**Kick-off memo: servo electric linear actuator for small presses**

Builders of press, test and lifting stations want to replace their air and oil cylinders with an electric unit that controls force and position. We expect 500 a year, to order.

**Work**
- Stroke 100 mm, with at least 200 mm/s for approach.
- 7.5 kN push or pull for up to 1 s in every 6 s; 3.5 kN continuously.
- Carries 100 kg upright and holds it when power fails. The station guides the load.
- Stops repeat within 0.05 mm from one side. The rod turns no more than 1° in all.
- Force is measured at the tool. Home and both ends are signalled at 24 V.
- A full-speed overrun must not bring metal against metal.

**Fits**
- Customers stock drives for one 220 V, 1.2 kW servo motor: 4 N m at 3,000 rpm, 12 N m peak, 110 mm square, pilot 95 mm, four M8 screws on a 130 mm circle, shaft 19 x 55 mm. An 8 N m holding brake is optional.
- Front mounting by four M8 screws on the 56.5 mm square of ISO 15552 size 63. Customers bore their own plates.
- Tools fix by a central M5 and four M3 on a 26 mm circle. Some customers instead need an internal M16 x 1.5 rod thread.

**Limits**
- 900 mm long with the rod in, 125 mm wide and 175 mm high, motor and sockets included, leads and mating plugs aside. 15 kg at most.
- Dry indoor hall, IP40. Greasing without dismantling.
- Works cost under 900 euros without motor and force sensor; special tooling under 5,000 euros in total.

We are a general machine works with sawing, welding, milling, turning, grinding and assembly. Outside suppliers offer castings, forgings, mouldings, sheet metal, profiles, rubber goods, heat treatment and coatings.

## Design

**Thrust from a 4 N m motor**

The motor is fixed, so I start with what turns its torque into thrust. A trapezoidal screw would hold itself, but at about 35% efficiency and 5 mm lead, 7.5 kN needs 7,500 x 0.005 / (2π x 0.35) = 17 N m. The motor peaks at 12. A ball screw at 85% needs 7.0 N m. With a 10 mm lead that doubles to 14 N m and fails again; a 4 mm lead gives exactly 200 mm/s with nothing in hand. So the lead is 5 mm, driven one to one: 250 mm/s at 3,000 rpm, and 2π x 4 x 0.85 / 0.005 = 4.27 kN continuously. One second in six at 7.0 N m is 2.9 N m root mean square, which leaves room for acceleration. At its peak the motor could push 12.8 kN, so the drive must cap the torque.

A ball screw runs back under load. I therefore take the motor with its brake. The 100 kg needs 981 x 0.005 / 2π = 0.8 N m, and even 7.5 kN needs only 6.0 of the brake's 8 N m.

The motor could lie beside the cylinder on a belt, which shortens the unit. But the body comes out 75 mm square and the motor is 110, so side by side they take 185 mm, over the 175 allowed. In line, the unit is 782 mm long, and a jaw coupling replaces belt and pulleys.

**A nut that may not turn**

The screw is a bought 20 x 5 with a flanged nut free of axial play. Its 58 mm flange fits a 63 mm bore. The nut sits in an aluminium piston, 62 mm across, which pushes a hollow steel rod over the screw. I also carry the screw's free end, in a 12 x 24 bearing with a slit acetal bush that slides in the rod. The rod has a 30 mm bore to take that bush, and is 40 mm outside. The thinnest section is the relief behind its M36 thread, 33.7 over 30 mm: 7,500 / 185 mm² = 41 MPa.

The rod's size has a price at the front. Its wiper needs a 48 mm groove, so the nose is 55 mm across. Customers bore their own plates, so I accept it.

Something must take the 7 N m on the nut. Keys screwed through the body would put holes in every barrel. Instead, two acetal blocks pressed into the piston run in grooves along the bore. If one block takes everything, it sees about 213 N on 19 x 3.6 mm, or 3.1 MPa. The play of 0.32 mm at a radius of 34.7 mm lets the rod turn 0.5° in all.

Thrust goes into a matched pair of 15 x 42 x 13 angular contact bearings, back to back in the rear cap. A locknut closes the gap ground between their inner rings, which sets the preload. When the rod pushes, the screw is driven rearwards, so the threaded gland behind the bearings carries the press force. About 7.8 mm of M55 thread, half of it counted in shear, gives 7,500 / (π x 55 x 7.8 x 0.5) = 11 MPa.

**Two joints on one bolt square**

The front mounting square is also the best place to hold the caps to the barrel. I use a bolt with an M8 thread outside and another M8 inside its long head. Four hold each cap; the machine's screws enter the front heads, and the long screws of the motor end enter the rear ones. Each carries 7,500 / 4 = 1,875 N, or 51 MPa on M8, with 17 mm of shank in the aluminium.

The coupling housing has one through bore that locates both the rear cap and the motor flange, so the shafts line up without adjustment. A hole in its top lets a key reach the motor hub's clamp screw; a vent plug closes it to fingers.

**Running out of stroke**

I leave 10 mm beyond each end of the stroke, then a polyurethane ring that stands 9 mm out of its cap. The rear ring has 1,045 mm² and is 12 mm long. At an assumed modulus of 30 MPa it gives 2.6 kN/mm, so 7.5 kN presses it in 2.9 mm. I estimate 30 J in a full-speed overrun, which takes 4.8 mm. If the motor also pushes on with 7.5 kN, the same sum gives 8.5 mm, but the ring fills the space round it at about 6 mm and then turns much stiffer. A flat stop plate covers the nut and sinks its screw heads flush, so the ring meets a flat face. The front ring meets the piston's face.

**What 500 a year and 5,000 euros of tooling allow**

The barrel has a constant section: switch slots, guide grooves and screw holes all run its full length. One extrusion die makes them in every piece, and its price should fit the tooling budget. It is 6063, bored, honed and hard anodised in the bore. Die-cast caps would save machining, but a set of dies would cost far more than the budget, so caps, housing, flange and piston are cut from 6061. Aluminium also helps with the 15 kg. The cap bolts are turned from 42CrMo4, the rod is C45 tube, ground and hard chromed, and the tip pieces are 303 stainless, which needs no plating. The bumpers are turned from stock polyurethane tube, without a mould.

I buy the motor, screw, bearings, coupling, rod bush, wiper, wear rings, switches and a 10 kN column force sensor. The sensor sits on an adapter with an M16 x 1.5 stud. Without the adapter, the same thread in the rod end takes a clevis or eye.

**Leads, assembly and grease**

Motor power, brake and encoder have their own sockets. Three magnetic switches drop into the slots on one side and sense a magnet band on the piston. The sensor's lead moves with the rod and needs a slack loop of at least the stroke. The barrel has its own earth screw.

Assembly starts at the rear cap: bearings, gland, bumper, then the screw with nut, stop plate and piston, and the locknut. Tip bearing, rod and rod end follow, then wear rings, magnet and guide blocks. The barrel slides over them, led by a cone in its rear mouth. Then come the front cap, screw hub, housing, flange and motor. The adapter and sensor follow, and the earth screw, grease plug and switches go on last. For greasing, the rod runs out to 100 mm, where the nut's nipple stands under a plugged port in the barrel.

**Against the memo**

- Stroke 100 mm, 250 mm/s: met.
- 4.27 kN continuous against 3.5: met. 7.5 kN push: the 41, 51 and 11 MPa worked above are far below yield, which is 240 MPa even for 6061-T6; thread fatigue is to be worked out, and the life of screw and bearings at this duty is to be tested. 7.5 kN pull: not shown. If the tool uses all four M3 screws in class 12.9, they see 7,500 / (4 x 5.03) = 373 of 1,080 MPa, but their preload and fatigue have to be worked out; the central M5 may have to help.
- 100 kg held without power: met by the brake. The rod takes no side load.
- Repeatability of 0.05 mm: to be tested. Rod rotation: 0.5° as drawn. 1° comes at 0.61 mm of play, so groove tolerance and wear may add 0.29 mm, to be agreed with the extruder and tested.
- End and home signals: three 24 V switches give them; whether the two limit switches, only 5 mm beyond the stroke, stay untripped at its ends is to be tested; if they don't, they have to slide further out in their slots. Force at the tool: met with the sensor fitted; an attachment on the bare rod thread goes without it.
- Overrun: to be tested. If a limit switch fails and the motor keeps pushing at full speed, I expect the nut's static rating to be passed, more so at the front, where the ring has less room to bulge. Screw and bearings then need inspection. A damaged nut could let the 100 kg fall, so the settings that go out with each unit, still to be written, must also make the drive stop the motor by its encoder count, short of the rings, whatever the limit switches say, and creep after each power-up until the home switch has set that count. Before release the force on the nut has to be worked out, the rings lengthened if it is too high, and the stop tested at full speed towards both ends.
- Motor, front screws, tool face and rod thread: met (pilot 95, M8 on 130 and 56.5, central M5, M3 on 26, M16 x 1.5). The 55 mm nose shuts out the standard's own flanges and feet, which are bored 45.
- Size: met, 782 x 110 x 156 mm.
- Mass: estimated at 14.4 kg, of which the motor is 6.9, to be weighed.
- IP40: to be tested. The unit breathes through its vent plug, so it will be no better. An open 4 mm hole would let in the 1 mm wire that IP40 keeps out, so the plug has a steel mesh across it, with nine openings 0.7 mm square. At 250 mm/s the rod moves 1,257 mm² x 250 mm/s = 0.31 litres of air a second through their 4.4 mm²; I estimate that this costs about 11 N.
- Greasing: met for the nut, through the port. The thrust bearings are greased for life; the guide grooves get their grease only at assembly. If a wear test shows that it doesn't last, they need a port too.
- Cost: not costed; parts and die must be priced against the 900 and 5,000 euros. The single die, bar-cut pieces, tube bumpers and bought drive parts serve it.

Two more points stay open. At the worst tolerances I expect the shafts to sit 0.1 mm apart, the most that the coupling takes, so the motor's pilot needs a closer fit or the coupling more give. And with no jam nut at the adapter, the sensor's lead points wherever the thread stops; it needs a shim there, which isn't in the model yet.

design.py (build123d, millimetres) builds the pieces and their assembly, and ends with product, the parts list, where each made piece names the folder of its shop programs. Its other words: bodies: what moves as one, the first standing still; joins: how the copies of a body hold; joints: a tree, each at 0 in the pose drawn; flexible: thin and springy; stops: copies that meet at the end of a range; couples: gears, screws, belts and cables; cables: drawn only; order: each copy with the way it comes from, and how far; show: about six seconds of the product at work; stands: false if it is held, hung or bolted down; mounted: what a wall, door or bench holds; in_place: wound, tied or threaded where it sits; carries: the load of its use; yearly: how many are made in a year; spec: the ratings, loads, sizes and flows of such a product; turn: leaves its place by turning; drives: what moves each axis; tools: tool points with their payload; unit: two parts of one bought reducer or screw; tolerances: datums, sizes and fits that matter, by piece. Part 1 of 2:

FILE: design.py
"""Inline servo electric cylinder, stroke 100, with a frame 110 brake motor and a load cell on its rod."""
import math

from build123d import *


# Every piece is built along z, the line of the rod, with y up. A station is a distance from the motor's face.
CHAMFER = 0.5
EDGE = 0.3
DRILL_POINT = 118
PITCH = {2.5: 0.45, 3: 0.5, 4: 0.7, 5: 0.8, 6: 1, 8: 1.25}
TAP_DRILL = {3: 2.5, 4: 3.3, 5: 4.2, 6: 5, 8: 6.8}
CAP_HEAD = {4: (7, 3), 5: (8.5, 4), 6: (10, 5), 8: (13, 6)}  # ISO 4762: head, key
BUTTON_HEAD = {4: (7.6, 2.2, 2.5)}  # ISO 7380: head, height, key
SUNK_HEAD = {6: (13.44, 4)}  # ISO 10642: head, key
WASHER_T = 1.6
FINE = 1.5  # pitch of the gland's and the rod's threads
RELIEF_W, RELIEF_DEPTH, RELIEF_CLEAR = 3, 1.15, 0.25  # thread reliefs, DIN 76 short
THREAD_LEAD = 1.2

# Body
BODY, BODY_R, BORE = 75, 7, 63
FLANGE, FLANGE_R, FLANGE_L = 110, 5, 35
HOUSING_L, CAP_L, BARREL_L = 76, 30, 230
NOSE_D, NOSE_L = 55, 27
BOLT_SQUARE, BOLT = 56.5, 8  # the bolt square of ISO 15552, size 63; the nose is larger than its boss, so the machine's plate is bored 55
SPIGOT_PLAY = 0.06  # the caps centre in the bore that the piston runs in
SPIGOT = BORE - SPIGOT_PLAY
REGISTER_PLAY = 0.01  # rear cap and flange have a locating fit in the housing, which keeps the coupling's shafts in line
REGISTER = BORE - REGISTER_PLAY
DOWEL, DOWEL_L, DOWEL_R, DOWEL_ANGLE = 3, 10, 35, 15  # ISO 2338
DOWEL_HOLE, DOWEL_DEPTH, DOWEL_DRILL, DOWEL_DRILL_DEPTH = 3.03, 5.3, 2.8, 7  # a slip fit, shut in between two blind holes
CLOCKING_HOLE = 3.15  # goes on over a standing dowel, and leaves the centring to the register
AXIS_HEIGHT = FLANGE / 2

# Motor flange and coupling housing
PILOT, PILOT_DEPTH, MOTOR_CIRCLE = 95, 6, 130  # servo frame 110
FLANGE_BORE, FLANGE_SPIGOT_L, MOTOR_TAP_DEPTH = 56, 3, 20
TIE_L, TIE_HOLE, TIE_CBORE, TIE_SEAT = 110, 9, 14, 16
ACCESS_D, ACCESS_CHAMFER, ACCESS_ASIDE, ACCESS_Z = 16, 1, 12, 12
ACCESS_DEPTH, VENT_THREAD, VENT_THREAD_L, PLUG_PITCH = 4.5, 12, 6, 1  # for the vent plug, which keeps fingers off the coupling
VENT_MESH, VENT_WIRE = 0.7, 0.3  # the plug's mesh: its openings keep out a 1 mm wire, for IP40

# Barrel
SLOT_ASIDE, SLOT_W, SLOT_MOUTH, SLOT_LIP, SLOT_DEPTH, SLOT_R = 16, 6.5, 5.3, 1.8, 5, 0.6  # T-slot for size 8 cylinder switches
FLUTE_ASIDE, FLUTE_W, FLUTE_FLOOR, FLUTE_DEPTH = 24.5, 4, 1.6, 1.2
GUIDE_W, GUIDE_REACH, GUIDE_CORNER = 10.4, 35.5, 0.4  # grooves for the guide blocks, greased at assembly
DIE_BORE = BORE - 0.8  # cleans up at the extrusion's tolerance
HONED_BORE = BORE + 0.03  # hard anodising closes it to 63 H7
BORE_LEAD, BORE_LEAD_ANGLE = 0.8, 30  # the cone in the rear mouth that closes the wear bands
BARREL_TAP_DEPTH = 22
PLUG_D, PLUG_L, PLUG_HEAD, PLUG_RING_T = 10, 6, 14, 1  # the port passes a grease gun's nozzle; the plug's tip stays 1 short of the bore
EARTH_D, EARTH_L, EARTH_Z, EARTH_WASHER_T = 4, 6, 18, 0.5  # the body's earth terminal
LUG_T, LUG_SLEEVE, LUG_AXIS, LUG_L = 0.8, 4.5, 2.5, 12  # DIN 46234

# Cap bolts: M8 outside, and M8 inside for the machine's screws at the front and the housing screws at the rear
CAP_BOLT_HEAD, CAP_BOLT_HEAD_L, CAP_BOLT_L, CAP_BOLT_THREAD_L = 13, 24, 22, 19
CAP_BOLT_KEY, CAP_BOLT_KEY_DEPTH, CAP_BOLT_PILOT = 8.1, 4.5, 8.2
CAP_BOLT_PILOT_DEPTH, CAP_BOLT_TAP_DEPTH, CAP_BOLT_DRILL_DEPTH = 5, 17, 19
CAP_HOLE, CAP_CBORE, CAP_CBORE_DEPTH = 8.4, 13.5, 25

# Rear cap and thrust bearings
# The bearings are a sealed pair, matched back to back: the locknut closes the gap ground between the inner rings, and that sets the preload.
THRUST_BORE, THRUST_OD, THRUST_W = 15, 42, 13  # 7302 B-2RS DB, on h5 and in H6
THRUST_BALL, THRUST_BALLS, THRUST_ANGLE, THRUST_RACE_R, THRUST_ABUTMENT = 8, 9, 40, 4.15, 35
THRUST_SEAL_T, THRUST_SEAL_SUNK = 1, 0.6
REAR_SPIGOT_L, BARREL_SPIGOT_L = 8, 7
GLAND_D, GLAND_L, GLAND_PIN_CIRCLE, GLAND_PIN = 55, 11, 44, 3.2  # a ring nut, for a face spanner with 3 mm pins
CAP_VENT, CAP_VENT_CIRCLE = 4, 51  # the barrel's air goes round the bearings: by these, the gland's pin holes and the vent plug
SEAT_PROUD = 1  # the outer rings stand out of their seat, so the gland bears on them
SPACER_D, SPACER_L, SPACER_BORE, LIP_BORE = 23, 4, 15.1, 24
LOCKNUT_D, LOCKNUT_L, LOCKNUT_PITCH = 24, 8.6, 1  # GUK M15 x 1

# Bumpers: the bead at the foot of each snaps behind a lip of its cap
REAR_BUMPER = (44.45, 25.4, 12)
FRONT_BUMPER = (57.15, 44.45, 12)  # tube 2 1/4 x 1 3/4 inch; it stands out as far as the rear one, with room to bulge between rod and bore
REAR_BUMPER_LIP, FRONT_BUMPER_LIP = 43.1, 55.8
BUMPER_SEAT, BEAD_GROOVE_W, BEAD_GROOVE_DEPTH = 3, 2, 0.9
BEAD_L, BEAD_LEAD, BUMPER_NECK_W = 1.9, 0.8, 1.3

# Front cap, inside
FRONT_SPIGOT_L = 4
BUSH_OD, BUSH_WALL, BUSH_L, ROD_CLEAR = 44, 1.98, 40, 41  # ISO 3547 bush 40 x 44 x 40: pressed in, it closes to 40.04, for 0.08 of play
WIPER_OD, WIPER_W, WIPER_LIP_BORE, WIPER_LIP = 48, 5, 44, 2  # groove for a DHS 40 wiper
WIPER_H, WIPER_SQUEEZE = 6.5, 0.6  # its lips as they stand free
WIPER_LAND, BUSH_LEAD_BORE, BUSH_PRESS = 5, 45, 0.06
BUSH_FREE = BUSH_OD + BUSH_PRESS

# Ball screw 20 x 5 and its nut to DIN 69051 form B
SCREW_D, LEAD, SCREW_BALL, BALL_CIRCLE, TRACK_L = 20, 5, 3.175, 20.4, 195
SEAT_D, SEAT_L, LOCK_THREAD_L = 12, 20, 12  # short enough for the locknut's socket
TIP_COLLAR, TIP_COLLAR_L, TIP_FLATS = 15, 8, 13  # the flats hold the screw while the locknut is tightened
TIP_BEARING = TIP_OD, TIP_D, TIP_W = 24, 12, 6  # 6901-2RS, on h6
TIP_L = TIP_COLLAR_L + TIP_W - 0.3  # the journal ends short, so the washer clamps the inner ring
TIP_SCREW, TIP_SCREW_L, TIP_TAP_DEPTH, TIP_DRILL_DEPTH, TIP_WASHER = 5, 12, 13, 16, (15, 5.3, 1)
NUT_D, NUT_L, NUT_FLANGE, NUT_FLANGE_L, NUT_FLATS, NUT_CIRCLE, NUT_HOLE = 36, 51, 58, 10, 44, 47, 6.6
NIPPLE, NIPPLE_L, NIPPLE_TAP_DEPTH, NIPPLE_HEAD, NIPPLE_HEAD_L, GREASE_DUCT = 6, 5, 7, 8, 1.5, 2.5  # funnel to DIN 3405; its head stays inside the piston's outline
NUT_TURN = 22.5  # brings the grease nipple under the barrel's port
NUT_ANGLES = [NUT_TURN + side + step for side in (0, 180) for step in (-45, 0, 45)]
STROKE, OVERTRAVEL = 100, 10

# Piston
PISTON_D, PISTON_L, PISTON_NUT_DEPTH, PISTON_PILOT_L = 62, 66, 46, 4
NUT_SCREW, NUT_SCREW_L, PISTON_TAP_DEPTH, PISTON_DRILL_DEPTH = 6, 25, 13, 16
STOP_PLATE_T, STOP_PLATE_BORE = 5, 22  # sinks the heads of the nut's screws, so that a flat face meets the rear bumper
WEAR_ROOT, WEAR_T, WEAR_W, WEAR_Z = 59.9, 1.5, 9.7, (4, 54.5)  # bands of 9.5 x 1.5 run with 0.1 of play in the anodised bore
MAGNET_ROOT, MAGNET_BORE, MAGNET_OD, MAGNET_W, MAGNET_Z = 53.9, 54, 61.5, 5, 48
POCKET_L, POCKET_W, POCKET_R = 26, 10, 3.5
BLOCK_H, BLOCK_Z, BLOCK_SEAT, BLOCK_PRESS = 9, 28, 26, 0.08
PISTON_VENT, PISTON_VENT_Z = 3, 44  # the air in the rod goes to the guide grooves, and not through the nut

# Rod and tip
ROD_D, ROD_PLAY, ROD_PROUD = 40, 0.04, 13
CHROME = 0.015  # the rod is ground small by its chrome, and is f7 when plated
ROD_BORE, ROD_THREAD, ROD_THREAD_L = 30, 36, 16  # under one diameter long, yet stronger than the tube's wall
END_THREAD, END_THREAD_L, END_PILOT, END_PILOT_L = 32, 37, 33, 4
END_COLLAR_L, END_D, END_L = 3, 38, 41
SPANNER_HOLE, SPANNER_HOLE_DEPTH, SPANNER_HOLE_Z = 6, 6, 12  # for a hook spanner with a pin
STUD, STUD_L, STUD_TAP_DEPTH, STUD_DRILL_DEPTH = 16, 22, 25, 30  # M16 x 1.5, ISO 261
ADAPTER_D, ADAPTER_L, ADAPTER_FLATS = 39, 16, 36
ADAPTER_HOLE, ADAPTER_CBORE, ADAPTER_CBORE_DEPTH = 4.5, 7.5, 6
CELL_D, CELL_L, CELL_CIRCLE, CELL_GLAND_Z, CELL_GLAND_L = 41, 26, 26, 12, 15
CELL_PILOT, CELL_PILOT_L = 20, 1.5
TIP_BUSH_D, TIP_LIP_L, TIP_LIP_BORE, TIP_LIP_LEAD = 29.8, 2.5, 22.8, 0.8  # the bush sits on the tip bearing and only slides in the rod
TIP_BUSH_L = TIP_W + 2 * TIP_LIP_L
TIP_SLIT = 8  # lets the bush spring over the bearing, and the rod's air pass

# Jaw coupling 40 x 66
HUB_D, HUB_L, HUB_GAP, JAW_L, SPIDER_L = 40, 25, 16, 14.5, 12
CLAMP_ASIDE, CLAMP_SEAT, JAW_LEAD = 14, 6, 1
HUB_STEP_BORE = 16  # the step in the motor hub's bore seats on the end of the shaft
MOTOR_KEY, MOTOR_KEY_L, MOTOR_KEY_Z = 6, 40, 32  # DIN 6885 A
SCREW_KEY, SCREW_KEY_L = 4, 16
KEY_DEPTH = {6: 3.5, 4: 2.5}

# Servo motor: its parts share one origin, the middle of the mounting face
SHAFT_D, SHAFT_L = 19, 55
SHIELD_L, FRAME_L, MIDDLE_L, BRAKE_FRAME_L, TAIL_L, COVER_L = 12, 112, 8, 66, 10, 50
PAD_W, NOTCH_FLOOR, NOTCH_R = 69, 42, 3
FIN_FIRST, FIN_PITCH, FIN_GAP, FIN_DEPTH, FINS = 4.5, 5.2, 3.2, 2, 6
COVER_D, COVER_WALL, COVER_SCREW_CIRCLE, COVER_SCREW_ANGLE, COVER_FLUTE = 82, 3, 73, 20, 8
COVER_FOOT, COVER_SCREW_L, COVER_TAP_DEPTH = 6, 12, 8
POWER_Z, POWER_BOX, POWER_BOX_TOP = -107, 42, 78
ENCODER_Z, ENCODER_PAD_TOP = -234, 56
BRAKE_SOCKET_Z = -182
SOCKET, SOCKET_T, SOCKET_HOLES, SOCKET_D, SOCKET_H = 40, 3, 32, 28, 21  # YD28
STATOR_OD, STATOR_BORE, STACK_Z, STACK_L, WINDING_D, WINDING_L = 98, 56, -96, 60, 92, 16
FRONT_BEARING, REAR_BEARING, SHAFT_SEAL = (47, 20, 14), (40, 17, 12), (35, 20, 7)  # 6204, 6203, DIN 3760: outside, bore, width
FRONT_BEARING_Z, SHAFT_SEAL_Z, SHIELD_SPIGOT_L, THROUGH_BOLT_SEAT = -18, -2, 3, 4
BRAKE_D, BRAKE_L, BRAKE_DISC_L = 84, 30, 4
BOARD_GAP, BOARD_T = 22, 1.6
THROUGH_BOLTS = [(sx * 46, sy * 29) for sx in (-1, 1) for sy in (-1, 1)]
RATING_PLATE, BRAKE_PLATE = (31, 40, -54), (38, 32, -157)  # across, along, station
FRAME_Z = -SHIELD_L - FRAME_L
MIDDLE_Z = FRAME_Z - MIDDLE_L
BRAKE_FRAME_Z = MIDDLE_Z - BRAKE_FRAME_L
TAIL_Z = BRAKE_FRAME_Z - TAIL_L
BOARD_Z = TAIL_Z - BOARD_GAP
REAR_BEARING_Z = MIDDLE_Z + 2
REAR_HUB_Z = REAR_BEARING_Z + REAR_BEARING[2]

# Switches, plugs and the load cell's cable
SWITCH_L, SWITCH_W, SWITCH_H, LIMIT_PAST = 28, 4.9, 4.7, 5
SWITCH_TONGUE_L, SWITCH_TONGUE_T, SWITCH_NUT_W, SWITCH_SCREW, SWITCH_SCREW_L = 9, 1, 6.2, 2.5, 4
SWITCH_SCREW_Z = (SWITCH_L - SWITCH_TONGUE_L) / 2
M8_PLUG_D, M8_PLUG_L = 10, 36
CABLE_D, HANK_AT, HANK_ANGLE, HANK_L, HANK_ENDS, HANK_LAYERS, HANK_TURNS = 3, (447, -39), 39, 126, (17, 10), 3, 4
LOOP_LOW, LOOP_TURN, LOOP_END = (488, -58, 13), (455, -77, 6), (444, -65, 10)  # from the load cell to the hank
LOOSE_END = [(444, -64, 0), (464, -64, 5), (488, -45, 85), (460, -22, 190), (420, -50, 180), (403, -32, 103)]  # x, y, heading

# Stations
AT_HOUSING = FLANGE_L
AT_REAR_CAP = AT_HOUSING + HOUSING_L
AT_BARREL = AT_REAR_CAP + CAP_L
AT_FRONT_CAP = AT_BARREL + BARREL_L
AT_NOSE_END = AT_FRONT_CAP + CAP_L + NOSE_L
AT_ROD_END = AT_NOSE_END + ROD_PROUD
AT_ADAPTER = AT_ROD_END + END_L
AT_CELL = AT_ADAPTER + ADAPTER_L
AT_THRUST = AT_BARREL - THRUST_W  # between the two bearings
AT_GLAND_FACE = AT_THRUST - THRUST_W
AT_TRACK = AT_BARREL + SPACER_L
AT_TIP = AT_TRACK + TRACK_L + TIP_COLLAR_L  # the tip bearing's shoulder
AT_SCREW_HUB = AT_HOUSING + 2 * HUB_L + HUB_GAP
AT_REAR_BUMPER = AT_BARREL + BARREL_SPIGOT_L - BUMPER_SEAT
AT_FRONT_BUMPER = AT_FRONT_CAP - FRONT_SPIGOT_L + BUMPER_SEAT
AT_STOP_PLATE = AT_REAR_BUMPER + REAR_BUMPER[2] + OVERTRAVEL
AT_NUT = AT_STOP_PLATE + STOP_PLATE_T
AT_PISTON = AT_NUT + NUT_FLANGE_L
AT_ROD = AT_PISTON + PISTON_L - PISTON_PILOT_L
AT_MAGNET = AT_PISTON + MAGNET_Z + MAGNET_W / 2
AT_WIPER = AT_NOSE_END - WIPER_LIP - WIPER_W
AT_BUSH = AT_WIPER - WIPER_LAND - BUSH_L
ROD_L = AT_ROD_END - AT_ROD
GREASE_Z = AT_NUT + NUT_FLANGE_L / 2 + STROKE - AT_BARREL  # over the nut's grease nipple with the rod out


def polar(radius, angle):
    return radius * math.cos(math.radians(angle)), radius * math.sin(math.radians(angle))


def square(side):
    return [(sx * side / 2, sy * side / 2) for sx, sy in ((1, 1), (-1, 1), (-1, -1), (1, -1))]


def on_circle(d, angles=(45, 135, 225, 315)):
    return [polar(d / 2, angle) for angle in angles]


CORNERS = square(BOLT_SQUARE)
DOWEL_AT = polar(DOWEL_R, DOWEL_ANGLE)
MOTOR_HOLES = on_circle(MOTOR_CIRCLE)
NUT_HOLES = on_circle(NUT_CIRCLE, NUT_ANGLES)
CELL_HOLES = on_circle(CELL_CIRCLE)
GLAND_PINS = on_circle(GLAND_PIN_CIRCLE)
COVER_SCREWS = on_circle(COVER_SCREW_CIRCLE, (COVER_SCREW_ANGLE, COVER_SCREW_ANGLE + 180))
CAP_VENTS = on_circle(CAP_VENT_CIRCLE, (45, 135))
BARREL_PORTS = [(PLUG_D, PLUG_PITCH, GREASE_Z), (EARTH_D, PITCH[EARTH_D], EARTH_Z)]


# ---------------------------------------------------------------- sketches and features

def point_length(d):
    return d / 2 / math.tan(math.radians(DRILL_POINT / 2))


def half_section(points):
    """A closed outline of (radius, z), to be revolved."""
    with BuildSketch(Plane.XZ) as section:
        with BuildLine():
            Polyline(*points, close=True)
        make_face()
    return section.sketch


def ring_section(outside, bore, z0, z1, c=0):
    """The half section of a ring or, with no bore, of a disc; c chamfers its edges."""
    ro, ri = outside / 2, bore / 2
    outer = [(ro - c, z0), (ro, z0 + c), (ro, z1 - c), (ro - c, z1)] if c else [(ro, z0), (ro, z1)]
    inner = [(ri + c, z1), (ri, z1 - c), (ri, z0 + c), (ri + c, z0)] if c and bore else [(ri, z1), (ri, z0)]
    return half_section(outer + inner)


def rounded_square(side, radius, plane=Plane.XY):
    with BuildSketch(plane) as outline:
        RectangleRounded(side, side, radius)
    return outline.sketch


def sectors(r0, r1, width, angles, z):
    """Ring sectors, each `width` degrees wide."""
    with BuildSketch(Plane.XY.offset(z)) as lobes:
        for angle in angles:
            a, b = angle - width / 2, angle + width / 2
            with BuildLine():
                Line(polar(r0, a), polar(r1, a))
                ThreePointArc(polar(r1, a), polar(r1, angle), polar(r1, b))
                Line(polar(r1, b), polar(r0, b))
                ThreePointArc(polar(r0, b), polar(r0, angle), polar(r0, a))
            make_face()
    return lobes.sketch


def spigot(d, root, end):
    """(radius, z) of a spigot, from its end to its root."""
    return [(d / 2 - CHAMFER, end), (d / 2, end + math.copysign(CHAMFER, root - end)), (d / 2, root)]


def front_faces(points, z):
    return [Plane((x, y, z), z_dir=(0, 0, 1)) for x, y in points]


def rear_faces(points, z):
    return [Plane((x, y, z), z_dir=(0, 0, -1)) for x, y in points]


def top_face(y, z, x=0):
    return Plane((x, y, z), x_dir=(1, 0, 0), z_dir=(0, 1, 0))


def far_face(x, z):
    return Plane((x, 0, z), x_dir=(0, 0, 1), z_dir=(1, 0, 0))


def holes(mouths, *steps, sink=0, point=False):
    """Cuts a hole of (diameter, depth) steps below each plane; sink chamfers its mouth, point leaves the drill's cone."""
    wall, top = [(0, 0)], 0
    for d, depth in steps:
        wall += [(d / 2 + sink, 0), (d / 2, -sink)] if sink and not top else [(d / 2, -top)]
        wall.append((d / 2, -depth))
        top = depth
    wall.append((0, -top - point * point_length(steps[-1][0])))
    with BuildPart(mode=Mode.PRIVATE) as cutter:
        revolve(half_section(wall), Axis.Z)
    with Locations(*mouths):
        add(cutter.part, mode=Mode.SUBTRACT)


def dowel_hole(mouths, d=DOWEL_HOLE):
    holes(mouths, (d, DOWEL_DEPTH), (DOWEL_DRILL, DOWEL_DRILL_DEPTH), sink=EDGE, point=True)


def inside_groove(d, z0, z1):
    revolve(ring_section(d, 0, z0, z1), Axis.Z, mode=Mode.SUBTRACT)


def hexagon(across, plane):
    with BuildSketch(plane) as outline:
        RegularPolygon(across / 2, 6, major_radius=False)
    return outline.sketch


def slot(length, width, plane):
    with BuildSketch(plane) as outline:
        SlotOverall(length, width)
    return outline.sketch


def rounded_path(corners):
    """A closed outline of (x, y, radius) as (start, middle, end) of each corner; a sharp one has only its start."""
    path = []
    for before, (x, y, radius), after in zip(corners[-1:] + corners, corners, corners[1:] + corners):
        here = Vector(x, y)
        a, b = ((Vector(*other[:2]) - here).normalized() for other in (before, after))
        half = math.acos(a.dot(b)) / 2
        leg, rise = radius / math.tan(half), radius / math.sin(half) - radius
        path.append([here + a * leg, here + (a + b).normalized() * rise, here + b * leg] if radius else [here])
    return path


def rounded_outline(corners):
    path = rounded_path(corners)
    with BuildSketch() as outline:
        with BuildLine():
            for corner, following in zip(path, path[1:] + path):
                if len(corner) == 3:
                    ThreePointArc(*corner)
                Line(corner[-1], following[0])
        make_face()
    return outline.sketch


# ---------------------------------------------------------------- made pieces

FLANGE_SPIGOT = spigot(REGISTER, FLANGE_L, FLANGE_L + FLANGE_SPIGOT_L)
FLANGE_PILOT = [(PILOT / 2 + CHAMFER, 0), (PILOT / 2, CHAMFER), (PILOT / 2, PILOT_DEPTH),
                (FLANGE_BORE / 2 + CHAMFER, PILOT_DEPTH), (FLANGE_BORE / 2, PILOT_DEPTH + CHAMFER)]
FLANGE_MOUTH = [(FLANGE_BORE / 2 + CHAMFER, FLANGE_L + FLANGE_SPIGOT_L), (FLANGE_BORE / 2, FLANGE_L + FLANGE_SPIGOT_L - CHAMFER)]


def to_axis(*walls):
    """The half section between the axis and a wall; a second wall is given from its own, opposite end."""
    wall = walls[0] + (walls[1][::-1] if len(walls) > 1 else [])
    return half_section([(0, wall[0][1]), *wall, (0, wall[-1][1])])


def make_motor_flange():
    with BuildPart() as flange:
        extrude(rounded_square(FLANGE, FLANGE_R), FLANGE_L)
        chamfer(flange.edges().filter_by(Plane.XY), CHAMFER)
        revolve(to_axis(FLANGE_SPIGOT), Axis.Z)
        revolve(to_axis(FLANGE_PILOT, FLANGE_MOUTH), Axis.Z, mode=Mode.SUBTRACT)
        holes(rear_faces(CORNERS, 0), (TIE_CBORE, TIE_SEAT), (TIE_HOLE, FLANGE_L))
        holes(rear_faces(MOTOR_HOLES, 0), (BOLT, MOTOR_TAP_DEPTH), sink=EDGE)
        holes(front_faces(MOTOR_HOLES, FLANGE_L), (TAP_DRILL[BOLT], FLANGE_L), sink=CHAMFER)
        dowel_hole(front_faces([DOWEL_AT], FLANGE_L), CLOCKING_HOLE)
    return flange.part


HOUSING_MOUTHS = [[(BORE / 2 + CHAMFER, z), (BORE / 2, z + way * CHAMFER)] for z, way in ((0, 1), (HOUSING_L, -1))]


def make_coupling_housing():
    with BuildPart() as housing:
        extrude(rounded_square(BODY, BODY_R), HOUSING_L)
        revolve(to_axis(*HOUSING_MOUTHS), Axis.Z, mode=Mode.SUBTRACT)
        holes(rear_faces(CORNERS, 0), (TIE_HOLE, HOUSING_L))
        holes([top_face(BODY / 2, ACCESS_Z, ACCESS_ASIDE)], (ACCESS_D, ACCESS_DEPTH), (VENT_THREAD, BODY / 4), sink=ACCESS_CHAMFER)
        dowel_hole(rear_faces([DOWEL_AT], 0))
        dowel_hole(front_faces([DOWEL_AT], HOUSING_L), CLOCKING_HOLE)
    return housing.part


SEAT_MOUTH = AT_GLAND_FACE - AT_REAR_CAP + SEAT_PROUD
REAR_CAP_END = CAP_L + BARREL_SPIGOT_L
REAR_CAP_SPIGOTS = [spigot(REGISTER, 0, -REAR_SPIGOT_L), spigot(SPIGOT, CAP_L, REAR_CAP_END)]
REAR_CAP_SEAT = [(THRUST_OD / 2 + CHAMFER, SEAT_MOUTH), (THRUST_OD / 2, SEAT_MOUTH + CHAMFER), (THRUST_OD / 2, CAP_L),
                 (THRUST_ABUTMENT / 2, CAP_L), (THRUST_ABUTMENT / 2, CAP_L + 1), (LIP_BORE / 2, CAP_L + 1)]
REAR_CAP_FLOOR = REAR_CAP_END - BUMPER_SEAT
REAR_CAP_RECESS = [(REAR_BUMPER_LIP / 2 + EDGE, REAR_CAP_END), (REAR_BUMPER_LIP / 2, REAR_CAP_END - EDGE),
                   (REAR_BUMPER_LIP / 2, REAR_CAP_FLOOR), (LIP_BORE / 2, REAR_CAP_FLOOR)]
REAR_CAP_GROOVE = (REAR_BUMPER_LIP + 2 * BEAD_GROOVE_DEPTH, REAR_CAP_FLOOR, REAR_CAP_FLOOR + BEAD_GROOVE_W)


def make_rear_cap():
    thread = [(GLAND_D / 2 + EDGE, -REAR_SPIGOT_L), (GLAND_D / 2, EDGE - REAR_SPIGOT_L), (GLAND_D / 2, SEAT_MOUTH)]
    with BuildPart() as cap:
        extrude(rounded_square(BODY, BODY_R), CAP_L)
        for wall in REAR_CAP_SPIGOTS:
            revolve(to_axis(wall), Axis.Z)
        revolve(to_axis(thread + REAR_CAP_SEAT, REAR_CAP_RECESS), Axis.Z, mode=Mode.SUBTRACT)
        inside_groove(GLAND_D + 2 * RELIEF_CLEAR, SEAT_MOUTH - RELIEF_W, SEAT_MOUTH)
        inside_groove(*REAR_CAP_GROOVE)
        holes(front_faces(CAP_VENTS, REAR_CAP_END), (CAP_VENT, REAR_CAP_END - SEAT_MOUTH))
        holes(rear_faces(CORNERS, 0), (CAP_CBORE, CAP_CBORE_DEPTH), (CAP_HOLE, CAP_L))
        dowel_hole(rear_faces([DOWEL_AT], 0) + front_faces([DOWEL_AT], CAP_L))
    return cap.part


def barrel_corners():
    """(x, y, radius) round the extrusion: two switch slots in each face, and two flutes in each upright one."""
    face, corners = BODY / 2, []
    lip, floor = face - SLOT_LIP, face - SLOT_DEPTH
    slot_side = [(face, SLOT_MOUTH / 2, SLOT_R), (lip, SLOT_MOUTH / 2, 0), (lip, SLOT_W / 2, 0.4), (floor, SLOT_W / 2, 0.4)]
    flute_side = [(face, FLUTE_W / 2, SLOT_R), (face - FLUTE_DEPTH, FLUTE_FLOOR / 2, SLOT_R)]
    for quarter in range(4):
        half = []
        for aside, side in [(SLOT_ASIDE, slot_side), (FLUTE_ASIDE, flute_side)][:2 - quarter % 2]:
            half += [(x, aside - y, r) for x, y, r in side] + [(x, aside + y, r) for x, y, r in side[::-1]]
        for x, y, r in [(x, -y, r) for x, y, r in half[::-1]] + half + [(face, face, BODY_R)]:
            turned = complex(x, y) * 1j ** quarter
            corners.append((turned.real, turned.imag, r))
    return corners


def barrel_section():
    with BuildSketch() as section:
        add(rounded_outline(barrel_corners()))
        Circle(DIE_BORE / 2, mode=Mode.SUBTRACT)
        RectangleRounded(GUIDE_W, 2 * GUIDE_REACH, GUIDE_CORNER, mode=Mode.SUBTRACT)  # guide grooves
        with Locations(*CORNERS):
            Circle(TAP_DRILL[BOLT] / 2, mode=Mode.SUBTRACT)
    return section.sketch


def make_barrel():
    r = HONED_BORE / 2
    rear_mouth = [(r + BORE_LEAD, 0), (r, BORE_LEAD / math.tan(math.radians(BORE_LEAD_ANGLE)))]
    front_mouth = [(r + EDGE, BARREL_L), (r, BARREL_L - EDGE)]
    with BuildPart() as barrel:
        extrude(barrel_section(), BARREL_L, dir=(0, 0, 1))
        revolve(to_axis(rear_mouth, front_mouth), Axis.Z, mode=Mode.SUBTRACT)
        for faces, z in ((rear_faces, 0), (front_faces, BARREL_L)):
            holes(faces(CORNERS, z), (BOLT, BARREL_TAP_DEPTH), sink=EDGE)
            dowel_hole(faces([DOWEL_AT], z))
        for d, _, z in BARREL_PORTS:
            holes([far_face(BODY / 2, z)], (d, BODY / 4), sink=EDGE)  # grease port and earth terminal
    return barrel.part


FRONT_CAP_END = CAP_L + NOSE_L
BUSH_Z, WIPER_Z = AT_BUSH - AT_FRONT_CAP, AT_WIPER - AT_FRONT_CAP
FRONT_CAP_SPIGOT = spigot(SPIGOT, 0, -FRONT_SPIGOT_L)
FRONT_CAP_NOSE = [(NOSE_D / 2 - CHAMFER, FRONT_CAP_END), (NOSE_D / 2, FRONT_CAP_END - CHAMFER), (NOSE_D / 2, CAP_L)]
FRONT_CAP_FLOOR = BUMPER_SEAT - FRONT_SPIGOT_L
FRONT_CAP_GROOVE = (FRONT_BUMPER_LIP + 2 * BEAD_GROOVE_DEPTH, FRONT_CAP_FLOOR - BEAD_GROOVE_W, FRONT_CAP_FLOOR)
FRONT_CAP_SEAT = [(FRONT_BUMPER_LIP / 2 + EDGE, -FRONT_SPIGOT_L), (FRONT_BUMPER_LIP / 2, EDGE - FRONT_SPIGOT_L),
                  (FRONT_BUMPER_LIP / 2, FRONT_CAP_FLOOR), (BUSH_LEAD_BORE / 2, FRONT_CAP_FLOOR),
                  (BUSH_LEAD_BORE / 2, BUSH_Z - 1.5), (BUSH_OD / 2, BUSH_Z), (BUSH_OD / 2, BUSH_Z + BUSH_L), (ROD_CLEAR / 2, BUSH_Z + BUSH_L)]
FRONT_CAP_MOUTH = [(WIPER_LIP_BORE / 2 + EDGE, FRONT_CAP_END), (WIPER_LIP_BORE / 2, FRONT_CAP_END - EDGE),
                   (WIPER_LIP_BORE / 2, WIPER_Z), (ROD_CLEAR / 2, WIPER_Z)]


def make_front_cap():
    with BuildPart() as cap:
        extrude(rounded_square(BODY, BODY_R), CAP_L)
        chamfer(cap.edges().group_by(Axis.Z)[-1], CHAMFER)
        revolve(to_axis(FRONT_CAP_SPIGOT), Axis.Z)
        revolve(to_axis(FRONT_CAP_NOSE), Axis.Z)
        revolve(to_axis(FRONT_CAP_SEAT, FRONT_CAP_MOUTH), Axis.Z, mode=Mode.SUBTRACT)
        inside_groove(WIPER_OD, WIPER_Z, WIPER_Z + WIPER_W)
        inside_groove(*FRONT_CAP_GROOVE)
        holes(front_faces(CORNERS, CAP_L), (CAP_CBORE, CAP_CBORE_DEPTH), (CAP_HOLE, CAP_L))
        dowel_hole(rear_faces([DOWEL_AT], 0))
    return cap.part


CAP_BOLT_SHANK = [(BOLT / 2 - 1, -CAP_BOLT_L), (BOLT / 2, 1 - CAP_BOLT_L), (BOLT / 2, 0), (CAP_BOLT_HEAD / 2 - EDGE, 0), (CAP_BOLT_HEAD / 2, EDGE)]
CAP_BOLT_TOP = [(CAP_BOLT_HEAD / 2 - CHAMFER, CAP_BOLT_HEAD_L), (CAP_BOLT_HEAD / 2, CAP_BOLT_HEAD_L - CHAMFER)]


def make_cap_bolt():
    top = Plane.XY.offset(CAP_BOLT_HEAD_L)
    with BuildPart() as bolt:
        revolve(to_axis(CAP_BOLT_SHANK, CAP_BOLT_TOP), Axis.Z)
        holes([top], (CAP_BOLT_PILOT, CAP_BOLT_PILOT_DEPTH), (BOLT, CAP_BOLT_TAP_DEPTH), (TAP_DRILL[BOLT], CAP_BOLT_DRILL_DEPTH), sink=CHAMFER, point=True)
        extrude(hexagon(CAP_BOLT_KEY, top), -CAP_BOLT_KEY_DEPTH, mode=Mode.SUBTRACT)
    return bolt.part


def make_gland():
    with BuildPart() as gland:
        revolve(ring_section(GLAND_D, 0, 0, GLAND_L, THREAD_LEAD), Axis.Z)
        holes(rear_faces([(0, 0)], 0) + front_faces([(0, 0)], GLAND_L), (THRUST_ABUTMENT, GLAND_L - 1), sink=CHAMFER)
        holes(rear_faces(GLAND_PINS, 0), (GLAND_PIN, GLAND_L))
    return gland.part


def make_spacer():
    with BuildPart() as spacer:
        revolve(ring_section(SPACER_D, SPACER_BORE, 0, SPACER_L, EDGE), Axis.Z)
    return spacer.part


PISTON_NUT_SEAT = [(NUT_D / 2 + CHAMFER, 0), (NUT_D / 2, CHAMFER), (NUT_D / 2, PISTON_NUT_DEPTH)]
PISTON_PILOT = [(ROD_D / 2 + CHAMFER, PISTON_L), (ROD_D / 2, PISTON_L - CHAMFER), (ROD_D / 2, PISTON_L - PISTON_PILOT_L), (ROD_THREAD / 2, PISTON_L - PISTON_PILOT_L)]
PISTON_GROOVES = [(WEAR_ROOT, z, z + WEAR_W) for z in WEAR_Z] + [(MAGNET_ROOT, MAGNET_Z, MAGNET_Z + MAGNET_W)]
BLOCK_SEATS = [Plane((0, side * BLOCK_SEAT, BLOCK_Z), x_dir=(0, 0, 1), z_dir=(0, side, 0)) for side in (1, -1)]


def make_piston():
    with BuildPart() as piston:
        revolve(ring_section(PISTON_D, 0, 0, PISTON_L, CHAMFER), Axis.Z)
        revolve(to_axis(PISTON_NUT_SEAT, PISTON_PILOT), Axis.Z, mode=Mode.SUBTRACT)
        for root, z0, z1 in PISTON_GROOVES:
            revolve(ring_section(BORE, root, z0, z1), Axis.Z, mode=Mode.SUBTRACT)
        with BuildSketch(*BLOCK_SEATS):
            RectangleRounded(POCKET_L, POCKET_W, POCKET_R)
        extrude(amount=BLOCK_H, mode=Mode.SUBTRACT)
        holes([top_face(PISTON_D / 2, PISTON_VENT_Z)], (PISTON_VENT, PISTON_D))
        holes(rear_faces(NUT_HOLES, 0), (NUT_SCREW, PISTON_TAP_DEPTH), (TAP_DRILL[NUT_SCREW], PISTON_DRILL_DEPTH), sink=EDGE, point=True)
    return piston.part


BLOCK = (POCKET_L + BLOCK_PRESS, POCKET_W + BLOCK_PRESS, POCKET_R + BLOCK_PRESS / 2)


def make_guide_block():
    with BuildPart() as block:
        with BuildSketch():
            RectangleRounded(*BLOCK)
        extrude(amount=BLOCK_H)
        chamfer(block.edges().filter_by(Plane.XY), EDGE)
    return block.part


def make_stop_plate():
    with BuildPart() as plate:
        revolve(ring_section(PISTON_D, STOP_PLATE_BORE, 0, STOP_PLATE_T, EDGE), Axis.Z)
        holes(rear_faces(NUT_HOLES, 0), (NUT_HOLE, STOP_PLATE_T), sink=(SUNK_HEAD[NUT_SCREW][0] - NUT_HOLE) / 2)
    return plate.part


ROD_FIT = ROD_D - ROD_PLAY
ROD_GROUND = ROD_FIT - 2 * CHROME
ROD_SOCKET_L = END_PILOT_L + END_THREAD_L + RELIEF_W + 2
ROD_TAIL = [(ROD_THREAD / 2 - THREAD_LEAD, -ROD_THREAD_L), (ROD_THREAD / 2, THREAD_LEAD - ROD_THREAD_L), (ROD_THREAD / 2, 0), (ROD_GROUND / 2 - EDGE, 0), (ROD_GROUND / 2, EDGE)]
ROD_HEAD = [(ROD_GROUND / 2 - CHAMFER, ROD_L), (ROD_GROUND / 2, ROD_L - 2 * CHAMFER)]  # leads the wiper on
ROD_PILOT = [(END_PILOT / 2 + EDGE, ROD_L), (END_PILOT / 2, ROD_L - EDGE), (END_PILOT / 2, ROD_L - END_PILOT_L - CHAMFER),
             (END_THREAD / 2, ROD_L - END_PILOT_L - CHAMFER - (END_PILOT - END_THREAD) / 2)]


def make_rod():
    floor = ROD_L - ROD_SOCKET_L
    with BuildPart() as rod:
        revolve(to_axis(ROD_TAIL, ROD_HEAD), Axis.Z)
        revolve(ring_section(ROD_D, ROD_THREAD - 2 * RELIEF_DEPTH, -RELIEF_W, 0), Axis.Z, mode=Mode.SUBTRACT)
        holes(rear_faces([(0, 0)], -ROD_THREAD_L), (ROD_BORE, ROD_L + ROD_THREAD_L), sink=CHAMFER)
        revolve(to_axis(ROD_PILOT + [(END_THREAD / 2, floor)]), Axis.Z, mode=Mode.SUBTRACT)
        inside_groove(END_THREAD + 2 * RELIEF_CLEAR, floor, floor + RELIEF_W)
    return rod.part


END_TAIL_L = END_PILOT_L + END_THREAD_L
END_TAIL = [(END_THREAD / 2 - THREAD_LEAD, -END_TAIL_L), (END_THREAD / 2, THREAD_LEAD - END_TAIL_L), (END_THREAD / 2, -END_PILOT_L),
            ((END_PILOT - ROD_PLAY) / 2, CHAMFER - END_PILOT_L), ((END_PILOT - ROD_PLAY) / 2, 0), (ROD_FIT / 2 - EDGE, 0), (ROD_FIT / 2, EDGE)]
END_HEAD = [(END_D / 2 - CHAMFER, END_L), (END_D / 2, END_L - CHAMFER), (END_D / 2, END_COLLAR_L + ROD_D - END_D), (ROD_FIT / 2, END_COLLAR_L)]
END_RELIEF = (END_THREAD - 2 * RELIEF_DEPTH, -END_PILOT_L - RELIEF_W, -END_PILOT_L)


def make_rod_end():
    with BuildPart() as end:
        revolve(to_axis(END_TAIL, END_HEAD), Axis.Z)
        revolve(ring_section(ROD_D, *END_RELIEF), Axis.Z, mode=Mode.SUBTRACT)
        holes(front_faces([(0, 0)], END_L), (STUD, STUD_TAP_DEPTH), (STUD - FINE, STUD_DRILL_DEPTH), sink=EDGE, point=True)
        holes([Plane((0, -END_D / 2, SPANNER_HOLE_Z), z_dir=(0, -1, 0))], (SPANNER_HOLE, SPANNER_HOLE_DEPTH), point=True)
    return end.part


ADAPTER_END = ADAPTER_L + CELL_PILOT_L
ADAPTER_STUD = [(STUD / 2 - THREAD_LEAD, -STUD_L), (STUD / 2, THREAD_LEAD - STUD_L), (STUD / 2, 0), (ADAPTER_D / 2 - CHAMFER, 0), (ADAPTER_D / 2, CHAMFER)]
ADAPTER_PILOT = [((CELL_PILOT - ROD_PLAY) / 2 - EDGE, ADAPTER_END), ((CELL_PILOT - ROD_PLAY) / 2, ADAPTER_END - EDGE),
                 ((CELL_PILOT - ROD_PLAY) / 2, ADAPTER_L), (ADAPTER_D / 2 - CHAMFER, ADAPTER_L), (ADAPTER_D / 2, ADAPTER_L - CHAMFER)]
STUD_RELIEF = (STUD - 2 * RELIEF_DEPTH, -RELIEF_W, 0)


def make_cell_adapter():
    with BuildPart() as adapter:
        revolve(to_axis(ADAPTER_STUD, ADAPTER_PILOT), Axis.Z)
        revolve(ring_section(ADAPTER_D, *STUD_RELIEF), Axis.Z, mode=Mode.SUBTRACT)
        holes(rear_faces(CELL_HOLES, 0), (ADAPTER_CBORE, ADAPTER_CBORE_DEPTH), (ADAPTER_HOLE, ADAPTER_L))
        Box(ADAPTER_FLATS, ROD_D, 3 * STUD_L, mode=Mode.INTERSECT)
    return adapter.part


TIP_GROOVE = (TIP_OD, TIP_LIP_L, TIP_LIP_L + TIP_W)
TIP_MOUTHS = [[(TIP_LIP_BORE / 2 + TIP_LIP_LEAD, z), (TIP_LIP_BORE / 2, z + way * 2 * TIP_LIP_LEAD)] for z, way in ((0, 1), (TIP_BUSH_L, -1))]


def make_tip_bush():
    with BuildPart() as bush:
        revolve(ring_section(TIP_BUSH_D, 0, 0, TIP_BUSH_L, CHAMFER), Axis.Z)
        revolve(to_axis(*TIP_MOUTHS), Axis.Z, mode=Mode.SUBTRACT)
        inside_groove(*TIP_GROOVE)
        Box(TIP_SLIT, TIP_BUSH_D, TIP_BUSH_L, align=(Align.CENTER, Align.MIN, Align.MIN), mode=Mode.SUBTRACT)
    return bush.part


def plain_ring(outside, bore, length, c=0):
    with BuildPart() as ring:
        revolve(ring_section(outside, bore, 0, length, c), Axis.Z)
    return ring.part


def bumper(outside, bore, length, lip):
    with BuildPart() as ring:
        revolve(ring_section(outside, bore, 0, length), Axis.Z)
        chamfer(ring.edges().filter_by(GeomType.CIRCLE).group_by(Axis.Z)[0].sort_by(SortBy.RADIUS)[-1], BEAD_LEAD)
        revolve(ring_section(BORE, lip, BEAD_L, BEAD_L + BUMPER_NECK_W), Axis.Z, mode=Mode.SUBTRACT)
    return ring.part


def make_rear_bumper():
    return bumper(*REAR_BUMPER, REAR_BUMPER_LIP)


def make_front_bumper():
    return bumper(*FRONT_BUMPER, FRONT_BUMPER_LIP)


# ---------------------------------------------------------------- bought: the drive train

def make_ball_screw():
    """Origin at the shoulder where the track begins."""
    seat = AT_SCREW_HUB - AT_TRACK
    with BuildPart() as one_turn:
        with BuildLine():
            Helix(LEAD, LEAD, BALL_CIRCLE / 2)
        with BuildSketch(Plane.XZ), Locations((BALL_CIRCLE / 2, 0)):
            Circle(SCREW_BALL / 2 + 0.1)
        sweep(is_frenet=True)
    with BuildPart() as screw:
        Cylinder(SCREW_D / 2, TRACK_L, rotation=(0, 0, 90), align=(Align.CENTER, Align.CENTER, Align.MIN))
        with Locations(*[(0, 0, k * LEAD) for k in range(-1, TRACK_L // LEAD + 1)]):
            add(one_turn.part, mode=Mode.SUBTRACT)
        revolve(ring_section(THRUST_BORE, 0, seat, 1, CHAMFER), Axis.Z)
        revolve(ring_section(SEAT_D, 0, seat - SEAT_L, seat + 1, CHAMFER), Axis.Z)
        revolve(ring_section(TIP_COLLAR, 0, TRACK_L - 1, TRACK_L + TIP_COLLAR_L), Axis.Z)
        revolve(ring_section(TIP_D, 0, TRACK_L, TRACK_L + TIP_L, CHAMFER), Axis.Z)
        extrude(slot(SCREW_KEY_L, SCREW_KEY, far_face(SEAT_D / 2, seat - SEAT_L / 2)), -KEY_DEPTH[SCREW_KEY], mode=Mode.SUBTRACT)
        holes(front_faces([(0, 0)], TRACK_L + TIP_L), (TIP_SCREW, TIP_TAP_DEPTH), (TAP_DRILL[TIP_SCREW], TIP_DRILL_DEPTH), point=True)
        with Locations((0, 0, TRACK_L)), PolarLocations(TIP_FLATS / 2, 2):
            Box(TIP_COLLAR, TIP_COLLAR, TIP_L, align=(Align.MIN, Align.CENTER, Align.MIN), mode=Mode.SUBTRACT)
    return screw.part


NIPPLE_SEAT = far_face(NUT_FLANGE / 2, NUT_FLANGE_L / 2)


def make_ball_nut():
    with BuildPart() as nut:
        revolve(ring_section(NUT_FLANGE, 0, 0, NUT_FLANGE_L, CHAMFER), Axis.Z)
        Box(BORE, NUT_FLATS, NUT_L, rotation=(0, 0, NUT_TURN), mode=Mode.INTERSECT)
        revolve(ring_section(NUT_D - ROD_PLAY, 0, 1, NUT_L, CHAMFER), Axis.Z)
        holes(rear_faces([(0, 0)], 0), (SCREW_D + 0.2, NUT_L))
        holes(rear_faces(NUT_HOLES, 0), (NUT_HOLE, NUT_FLANGE_L))
        holes([NIPPLE_SEAT], (NIPPLE, NIPPLE_TAP_DEPTH), (GREASE_DUCT, NUT_FLANGE / 2))
    return nut.part


def make_grease_nipple():
    """A pointed nozzle seals in its funnel; z = 0 is the underside of its head."""
    r, head = NIPPLE / 2, NIPPLE_HEAD / 2
    with BuildPart() as nipple:
        revolve(to_axis([(r - CHAMFER, -NIPPLE_L), (r, CHAMFER - NIPPLE_L), (r, 0)]), Axis.Z)
        with BuildSketch():
            RegularPolygon(head, 6)
        extrude(amount=NIPPLE_HEAD_L)
        holes(front_faces([(0, 0)], NIPPLE_HEAD_L), (GREASE_DUCT, NIPPLE_HEAD_L + NIPPLE_L), sink=NIPPLE_HEAD_L)
    return nipple.part


THRUST_PITCH_R = (THRUST_BORE + THRUST_OD) / 4
THRUST_BACK_GAP = (2 * THRUST_PITCH_R + 4, 2 * THRUST_PITCH_R - THRUST_BALL + 0.4)  # between the rings, shut by a seal: outside, bore
THRUST_FACE_GAP = (2 * THRUST_PITCH_R + THRUST_BALL - 0.6, 2 * THRUST_PITCH_R - 4)


def make_thrust_inner():
    """Inner ring and balls; the back of the bearing is at z = 0."""
    bore, low, high = THRUST_BORE / 2, THRUST_BACK_GAP[1] / 2, THRUST_FACE_GAP[1] / 2
    with BuildPart() as ring:
        revolve(half_section([(bore + CHAMFER, 0), (low, 0), (low, THRUST_W / 2), (high, THRUST_W - 3), (high, THRUST_W),
                              (bore + CHAMFER, THRUST_W), (bore, THRUST_W - CHAMFER), (bore, CHAMFER)]), Axis.Z)
        with Locations((0, 0, THRUST_W / 2)), PolarLocations(THRUST_PITCH_R, THRUST_BALLS, 10):
            Sphere(THRUST_BALL / 2)  # they roll in a cage
    return ring.part


def make_thrust_outer():
    """As preloaded: the race touches the balls on the line of the contact angle."""
    inward, forward = polar(THRUST_RACE_R - THRUST_BALL / 2, THRUST_ANGLE)
    with BuildPart() as ring:
        revolve(ring_section(THRUST_OD, THRUST_BACK_GAP[0], 0, THRUST_W, CHAMFER), Axis.Z)
        with Locations((0, 0, THRUST_W / 2 + forward)):
            Torus(THRUST_PITCH_R - inward, THRUST_RACE_R, mode=Mode.SUBTRACT)
        holes(front_faces([(0, 0)], THRUST_W), (THRUST_FACE_GAP[0], THRUST_W / 2))
    return ring.part


def make_locknut():
    with BuildPart() as nut:
        revolve(ring_section(LOCKNUT_D, THRUST_BORE, 0, 6, EDGE), Axis.Z)
        with PolarLocations(LOCKNUT_D / 2, 4):
            Box(3.6, 4, 2 * LOCKNUT_L, mode=Mode.SUBTRACT)
        revolve(ring_section(20, THRUST_BORE, 5, LOCKNUT_L, EDGE), Axis.Z)
    return nut.part


def coupling_hub(key, *steps):
    """Its bore is given as (diameter, depth) steps."""
    bore, seat = steps[0][0], top_face(CLAMP_SEAT, ACCESS_Z, CLAMP_ASIDE)
    with BuildPart() as hub:
        revolve(ring_section(HUB_D, 0, 0, HUB_L, EDGE), Axis.Z)
        holes(rear_faces([(0, 0)], 0), *steps, sink=EDGE)
        extrude(sectors(13, HUB_D / 2 - EDGE, 30, (60, 180, 300), HUB_L), JAW_L, dir=(0, 0, 1))
        chamfer(hub.edges().group_by(Axis.Z)[-1].filter_by(GeomType.LINE), JAW_LEAD)
        Box(bore / 2 + key - KEY_DEPTH[key] + 0.3, key + 0.04, HUB_L, align=(Align.MAX, Align.CENTER, Align.MIN), mode=Mode.SUBTRACT)
        Box(HUB_D, 1.5, HUB_L, align=(Align.MIN, Align.CENTER, Align.MIN), mode=Mode.SUBTRACT)
        holes([seat.offset(HUB_D / 2)], (9, HUB_D / 2), (5.5, HUB_D / 2 + CLAMP_SEAT), (5, HUB_D + CLAMP_SEAT))
    return hub.part


def make_motor_hub():
    return coupling_hub(MOTOR_KEY, (SHAFT_D, SHAFT_L - AT_HOUSING), (HUB_STEP_BORE, HUB_L))


def make_screw_hub():
    return coupling_hub(SCREW_KEY, (SEAT_D, HUB_L))


def make_spider():
    with BuildPart() as spider:
        revolve(ring_section(25, 16, 0, SPIDER_L), Axis.Z)
        extrude(sectors(11, HUB_D / 2 - CHAMFER, 30, range(30, 360, 60), 0), SPIDER_L, dir=(0, 0, 1))
        with Locations((0, 0, SPIDER_L / 2)), PolarLocations(16, 6, 30):
            Cylinder(1.5, HUB_GAP)  # pips that keep the hubs apart
    return spider.part


def make_key(size, length):
    with BuildPart() as key:
        extrude(slot(length, size, Plane.XY), size)
    return key.part

def split_band(outside, root, width):
    with BuildPart() as band:
        revolve(ring_section(outside, root, 0.1, width - 0.1), Axis.Z)
        Box(BORE, 2, BORE, align=(Align.MAX, Align.CENTER, Align.CENTER), mode=Mode.SUBTRACT)
    return band.part


def make_wiper():
    """The outer lip scrapes the rod, and the inner one keeps the grease in."""
    edge, waist, root = ROD_FIT / 2 - WIPER_SQUEEZE, ROD_FIT / 2 + 1, WIPER_LIP_BORE / 2 - 0.2
    with BuildPart() as wiper:
        revolve(half_section([(edge, 0), (WIPER_OD / 2, 0), (WIPER_OD / 2, WIPER_W), (root, WIPER_W), (edge + 1.2, WIPER_H),
                              (edge, WIPER_H), (edge, WIPER_H - EDGE), (waist, WIPER_W - 1), (waist, 1.5), (edge, EDGE)]), Axis.Z)
    return wiper.part


def screw_plug(d, length, head, height, key, vent=0):
    """z = 0 is the underside of its head."""
    top = Plane.XY.offset(height)
    with BuildPart() as plug:
        revolve(to_axis([(d / 2 - CHAMFER, -length), (d / 2, CHAMFER - length), (d / 2, 0), (head / 2, 0), (head / 2, height - EDGE), (head / 2 - EDGE, height)]), Axis.Z)
        extrude(hexagon(key, top), -0.8 * key, mode=Mode.SUBTRACT)
        if vent:
            holes([top], (vent, height + length - VENT_WIRE))
            with BuildSketch(Plane.XY.offset(-length)), GridLocations(VENT_MESH + VENT_WIRE, VENT_MESH + VENT_WIRE, 3, 3):
                Rectangle(VENT_MESH, VENT_MESH)
            extrude(amount=VENT_WIRE, mode=Mode.SUBTRACT)
    return plug.part


def make_vent_plug():
    return screw_plug(VENT_THREAD, VENT_THREAD_L, head=15, height=1.8, key=6, vent=CAP_VENT)


def make_grease_plug():
    return screw_plug(PLUG_D, PLUG_L, PLUG_HEAD, height=3, key=5)


def make_load_cell():
    side = Plane((-CELL_D / 2, 0, CELL_GLAND_Z), x_dir=(0, 0, 1), z_dir=(-1, 0, 0))
    with BuildPart() as cell:
        revolve(ring_section(CELL_D, 0, 0, CELL_L, CHAMFER), Axis.Z)
        revolve(ring_section(CELL_D - 2.5, CELL_D - 4, CELL_L - 1, CELL_L), Axis.Z, mode=Mode.SUBTRACT)  # gap between anvil and sleeve
        holes(rear_faces([(0, 0)], 0), (CELL_PILOT, CELL_PILOT_L + CHAMFER), sink=EDGE)
        holes(rear_faces(CELL_HOLES, 0), (4, 8))
        holes(front_faces(CELL_HOLES, CELL_L), (3, 8))
        holes(front_faces([(0, 0)], CELL_L), (5, 10))
        extrude(hexagon(11, side.offset(-1)), 4)  # cable gland
        extrude(hexagon(10, side.offset(5)), 6)
        with Locations(side):
            Cylinder(4, 6, align=(Align.CENTER, Align.CENTER, Align.MIN))
        with Locations(side.offset(11)):
            Cone(4.8, 3, CELL_GLAND_L - 11, align=(Align.CENTER, Align.CENTER, Align.MIN))
    return cell.part


def make_switch():
    """Drops in through the slot's mouth. It lies along z, with x = 0 on the slot's floor."""
    with BuildPart() as switch:
        Box(SWITCH_H, SWITCH_W, SWITCH_L, align=(Align.MIN, Align.CENTER, Align.CENTER))
        with Locations((SWITCH_TONGUE_T, 0, SWITCH_SCREW_Z)):
            Box(SWITCH_H, SWITCH_W, SWITCH_TONGUE_L, align=(Align.MIN, Align.CENTER, Align.CENTER), mode=Mode.SUBTRACT)
    return switch.part


SWITCH_NUT_FOOT = SWITCH_TONGUE_T + 0.4


def make_switch_nut():
    """A quarter turn brings it under the slot's lips; its screw then presses the switch's tongue on the floor, z = 0."""
    with BuildPart() as nut:
        with BuildSketch(Plane.XY.offset(SWITCH_NUT_FOOT)):
            Circle(SWITCH_NUT_W / 2)
            for corner in ((Align.MAX, Align.MIN), (Align.MIN, Align.MAX)):
                Rectangle(SWITCH_W, SWITCH_NUT_W, align=corner)  # two square corners end the turn
            Rectangle(SWITCH_W, SWITCH_NUT_W, mode=Mode.INTERSECT)
        extrude(amount=SLOT_DEPTH - SLOT_LIP - SWITCH_NUT_FOOT)
        revolve(ring_section(SWITCH_W - 0.1, 0, SWITCH_NUT_FOOT, SWITCH_H), Axis.Z)
        holes(front_faces([(0, 0)], SWITCH_H), (SWITCH_SCREW, SWITCH_H))
    return nut.part


def make_earth_lug():
    """The eye lies on z = 0, and the sleeve points along -x."""
    with BuildPart() as lug:
        with BuildSketch():
            Circle(EARTH_D)
            Rectangle(LUG_L, LUG_SLEEVE - 1, align=(Align.MAX, Align.CENTER))
            Circle(EARTH_D / 2 + 0.15, mode=Mode.SUBTRACT)
        extrude(amount=LUG_T)
        with BuildSketch(Plane.YZ.offset(-LUG_L)), Locations((0, LUG_AXIS)):
            Circle(LUG_SLEEVE / 2)
        extrude(amount=LUG_L / 2)
    return lug.part


def make_sensor_plug():
    """M8 plug to IEC 61076-2-104, keyed by its pin pattern; the lead enters at z = 0."""
    r = M8_PLUG_D / 2
    with BuildPart() as plug:
        revolve(to_axis([(2.5, 0), (3.5, 8), (r, 10), (r, 22), (4, 22), (4, 23), (r, 23), (r, 29), (4, 29), (4, M8_PLUG_L)]), Axis.Z)
        holes(front_faces([(0, 0)], M8_PLUG_L), (6, 6))
        with Locations((0, 0, M8_PLUG_L - 4)), Locations((1.7, 0.5), (-1.7, 0.5), (1.1, -1.5), (-1.1, -1.5)):
            Cylinder(0.5, 5)
    return plug.part


def make_twist_tie():
    """Round the waist of the hank, which runs along z."""
    wide, high = 2 * HANK_TURNS * CABLE_D + 1, HANK_LAYERS * CABLE_D + 0.4
    with BuildPart() as tie:
        with BuildSketch():
            with Locations((0, high / 2 + 0.8)):
                RectangleRounded(wide + 1.6, high + 1.6, 2.3)
                RectangleRounded(wide, high, 1.5, mode=Mode.SUBTRACT)
            with Locations((wide / 2 - 2, high + 2)):
                Rectangle(1.6, 2.4)
        extrude(amount=1, both=True)
    return tie.part


def make_cap_screw(d, length):
    head, key = CAP_HEAD[d]
    with BuildPart() as screw:
        revolve(to_axis([(d / 2 - CHAMFER, -length), (d / 2, CHAMFER - length), (d / 2, 0), (head / 2, 0), (head / 2, 0.9 * d), (head / 2 - 0.1 * d, d)]), Axis.Z)
        extrude(hexagon(key, Plane.XY.offset(d)), -0.55 * d, mode=Mode.SUBTRACT)
    return screw.part


def make_sunk_screw(d, length):
    head, key = SUNK_HEAD[d]
    with BuildPart() as screw:
        revolve(to_axis([(d / 2 - CHAMFER, -length), (d / 2, CHAMFER - length), (d / 2, (d - head) / 2), (head / 2, 0)]), Axis.Z)
        extrude(hexagon(key, Plane.XY), -0.44 * d, mode=Mode.SUBTRACT)
    return screw.part


def make_button_screw(d, length):
    head, height, key = BUTTON_HEAD[d]
    with BuildPart() as screw:
        with BuildSketch(Plane.XZ):
            with BuildLine():
                Polyline((0.4 * d, height), (0, height), (0, -length), (d / 2 - CHAMFER, -length), (d / 2, CHAMFER - length), (d / 2, 0), (head / 2, 0), (head / 2, EDGE))
                RadiusArc((0.4 * d, height), (head / 2, EDGE), d)
            make_face()
        revolve(axis=Axis.Z)
        extrude(hexagon(key, Plane.XY.offset(height)), -0.6 * height, mode=Mode.SUBTRACT)
    return screw.part


def make_set_screw(d, length):
    with BuildPart() as screw:
        revolve(to_axis([(0.38 * d, -length), (d / 2, 0.12 * d - length), (d / 2, 0)]), Axis.Z)
        extrude(hexagon(d / 2, Plane.XY), -0.4 * length, mode=Mode.SUBTRACT)
    return screw.part


def make_pan_screw(length):
    with BuildPart() as screw:
        revolve(to_axis([(1.15, -length), (1.5, 0.35 - length), (1.5, 0), (2.8, 0), (2.8, 2.4)]), Axis.Z)
        fillet(screw.edges().filter_by(GeomType.CIRCLE).sort_by(Axis.Z)[-1], 1.3)
        with BuildSketch(Plane.XY.offset(2.4)):
            Rectangle(2.8, 0.7)
            Rectangle(0.7, 2.8)
        extrude(amount=-1.5, mode=Mode.SUBTRACT)
    return screw.part
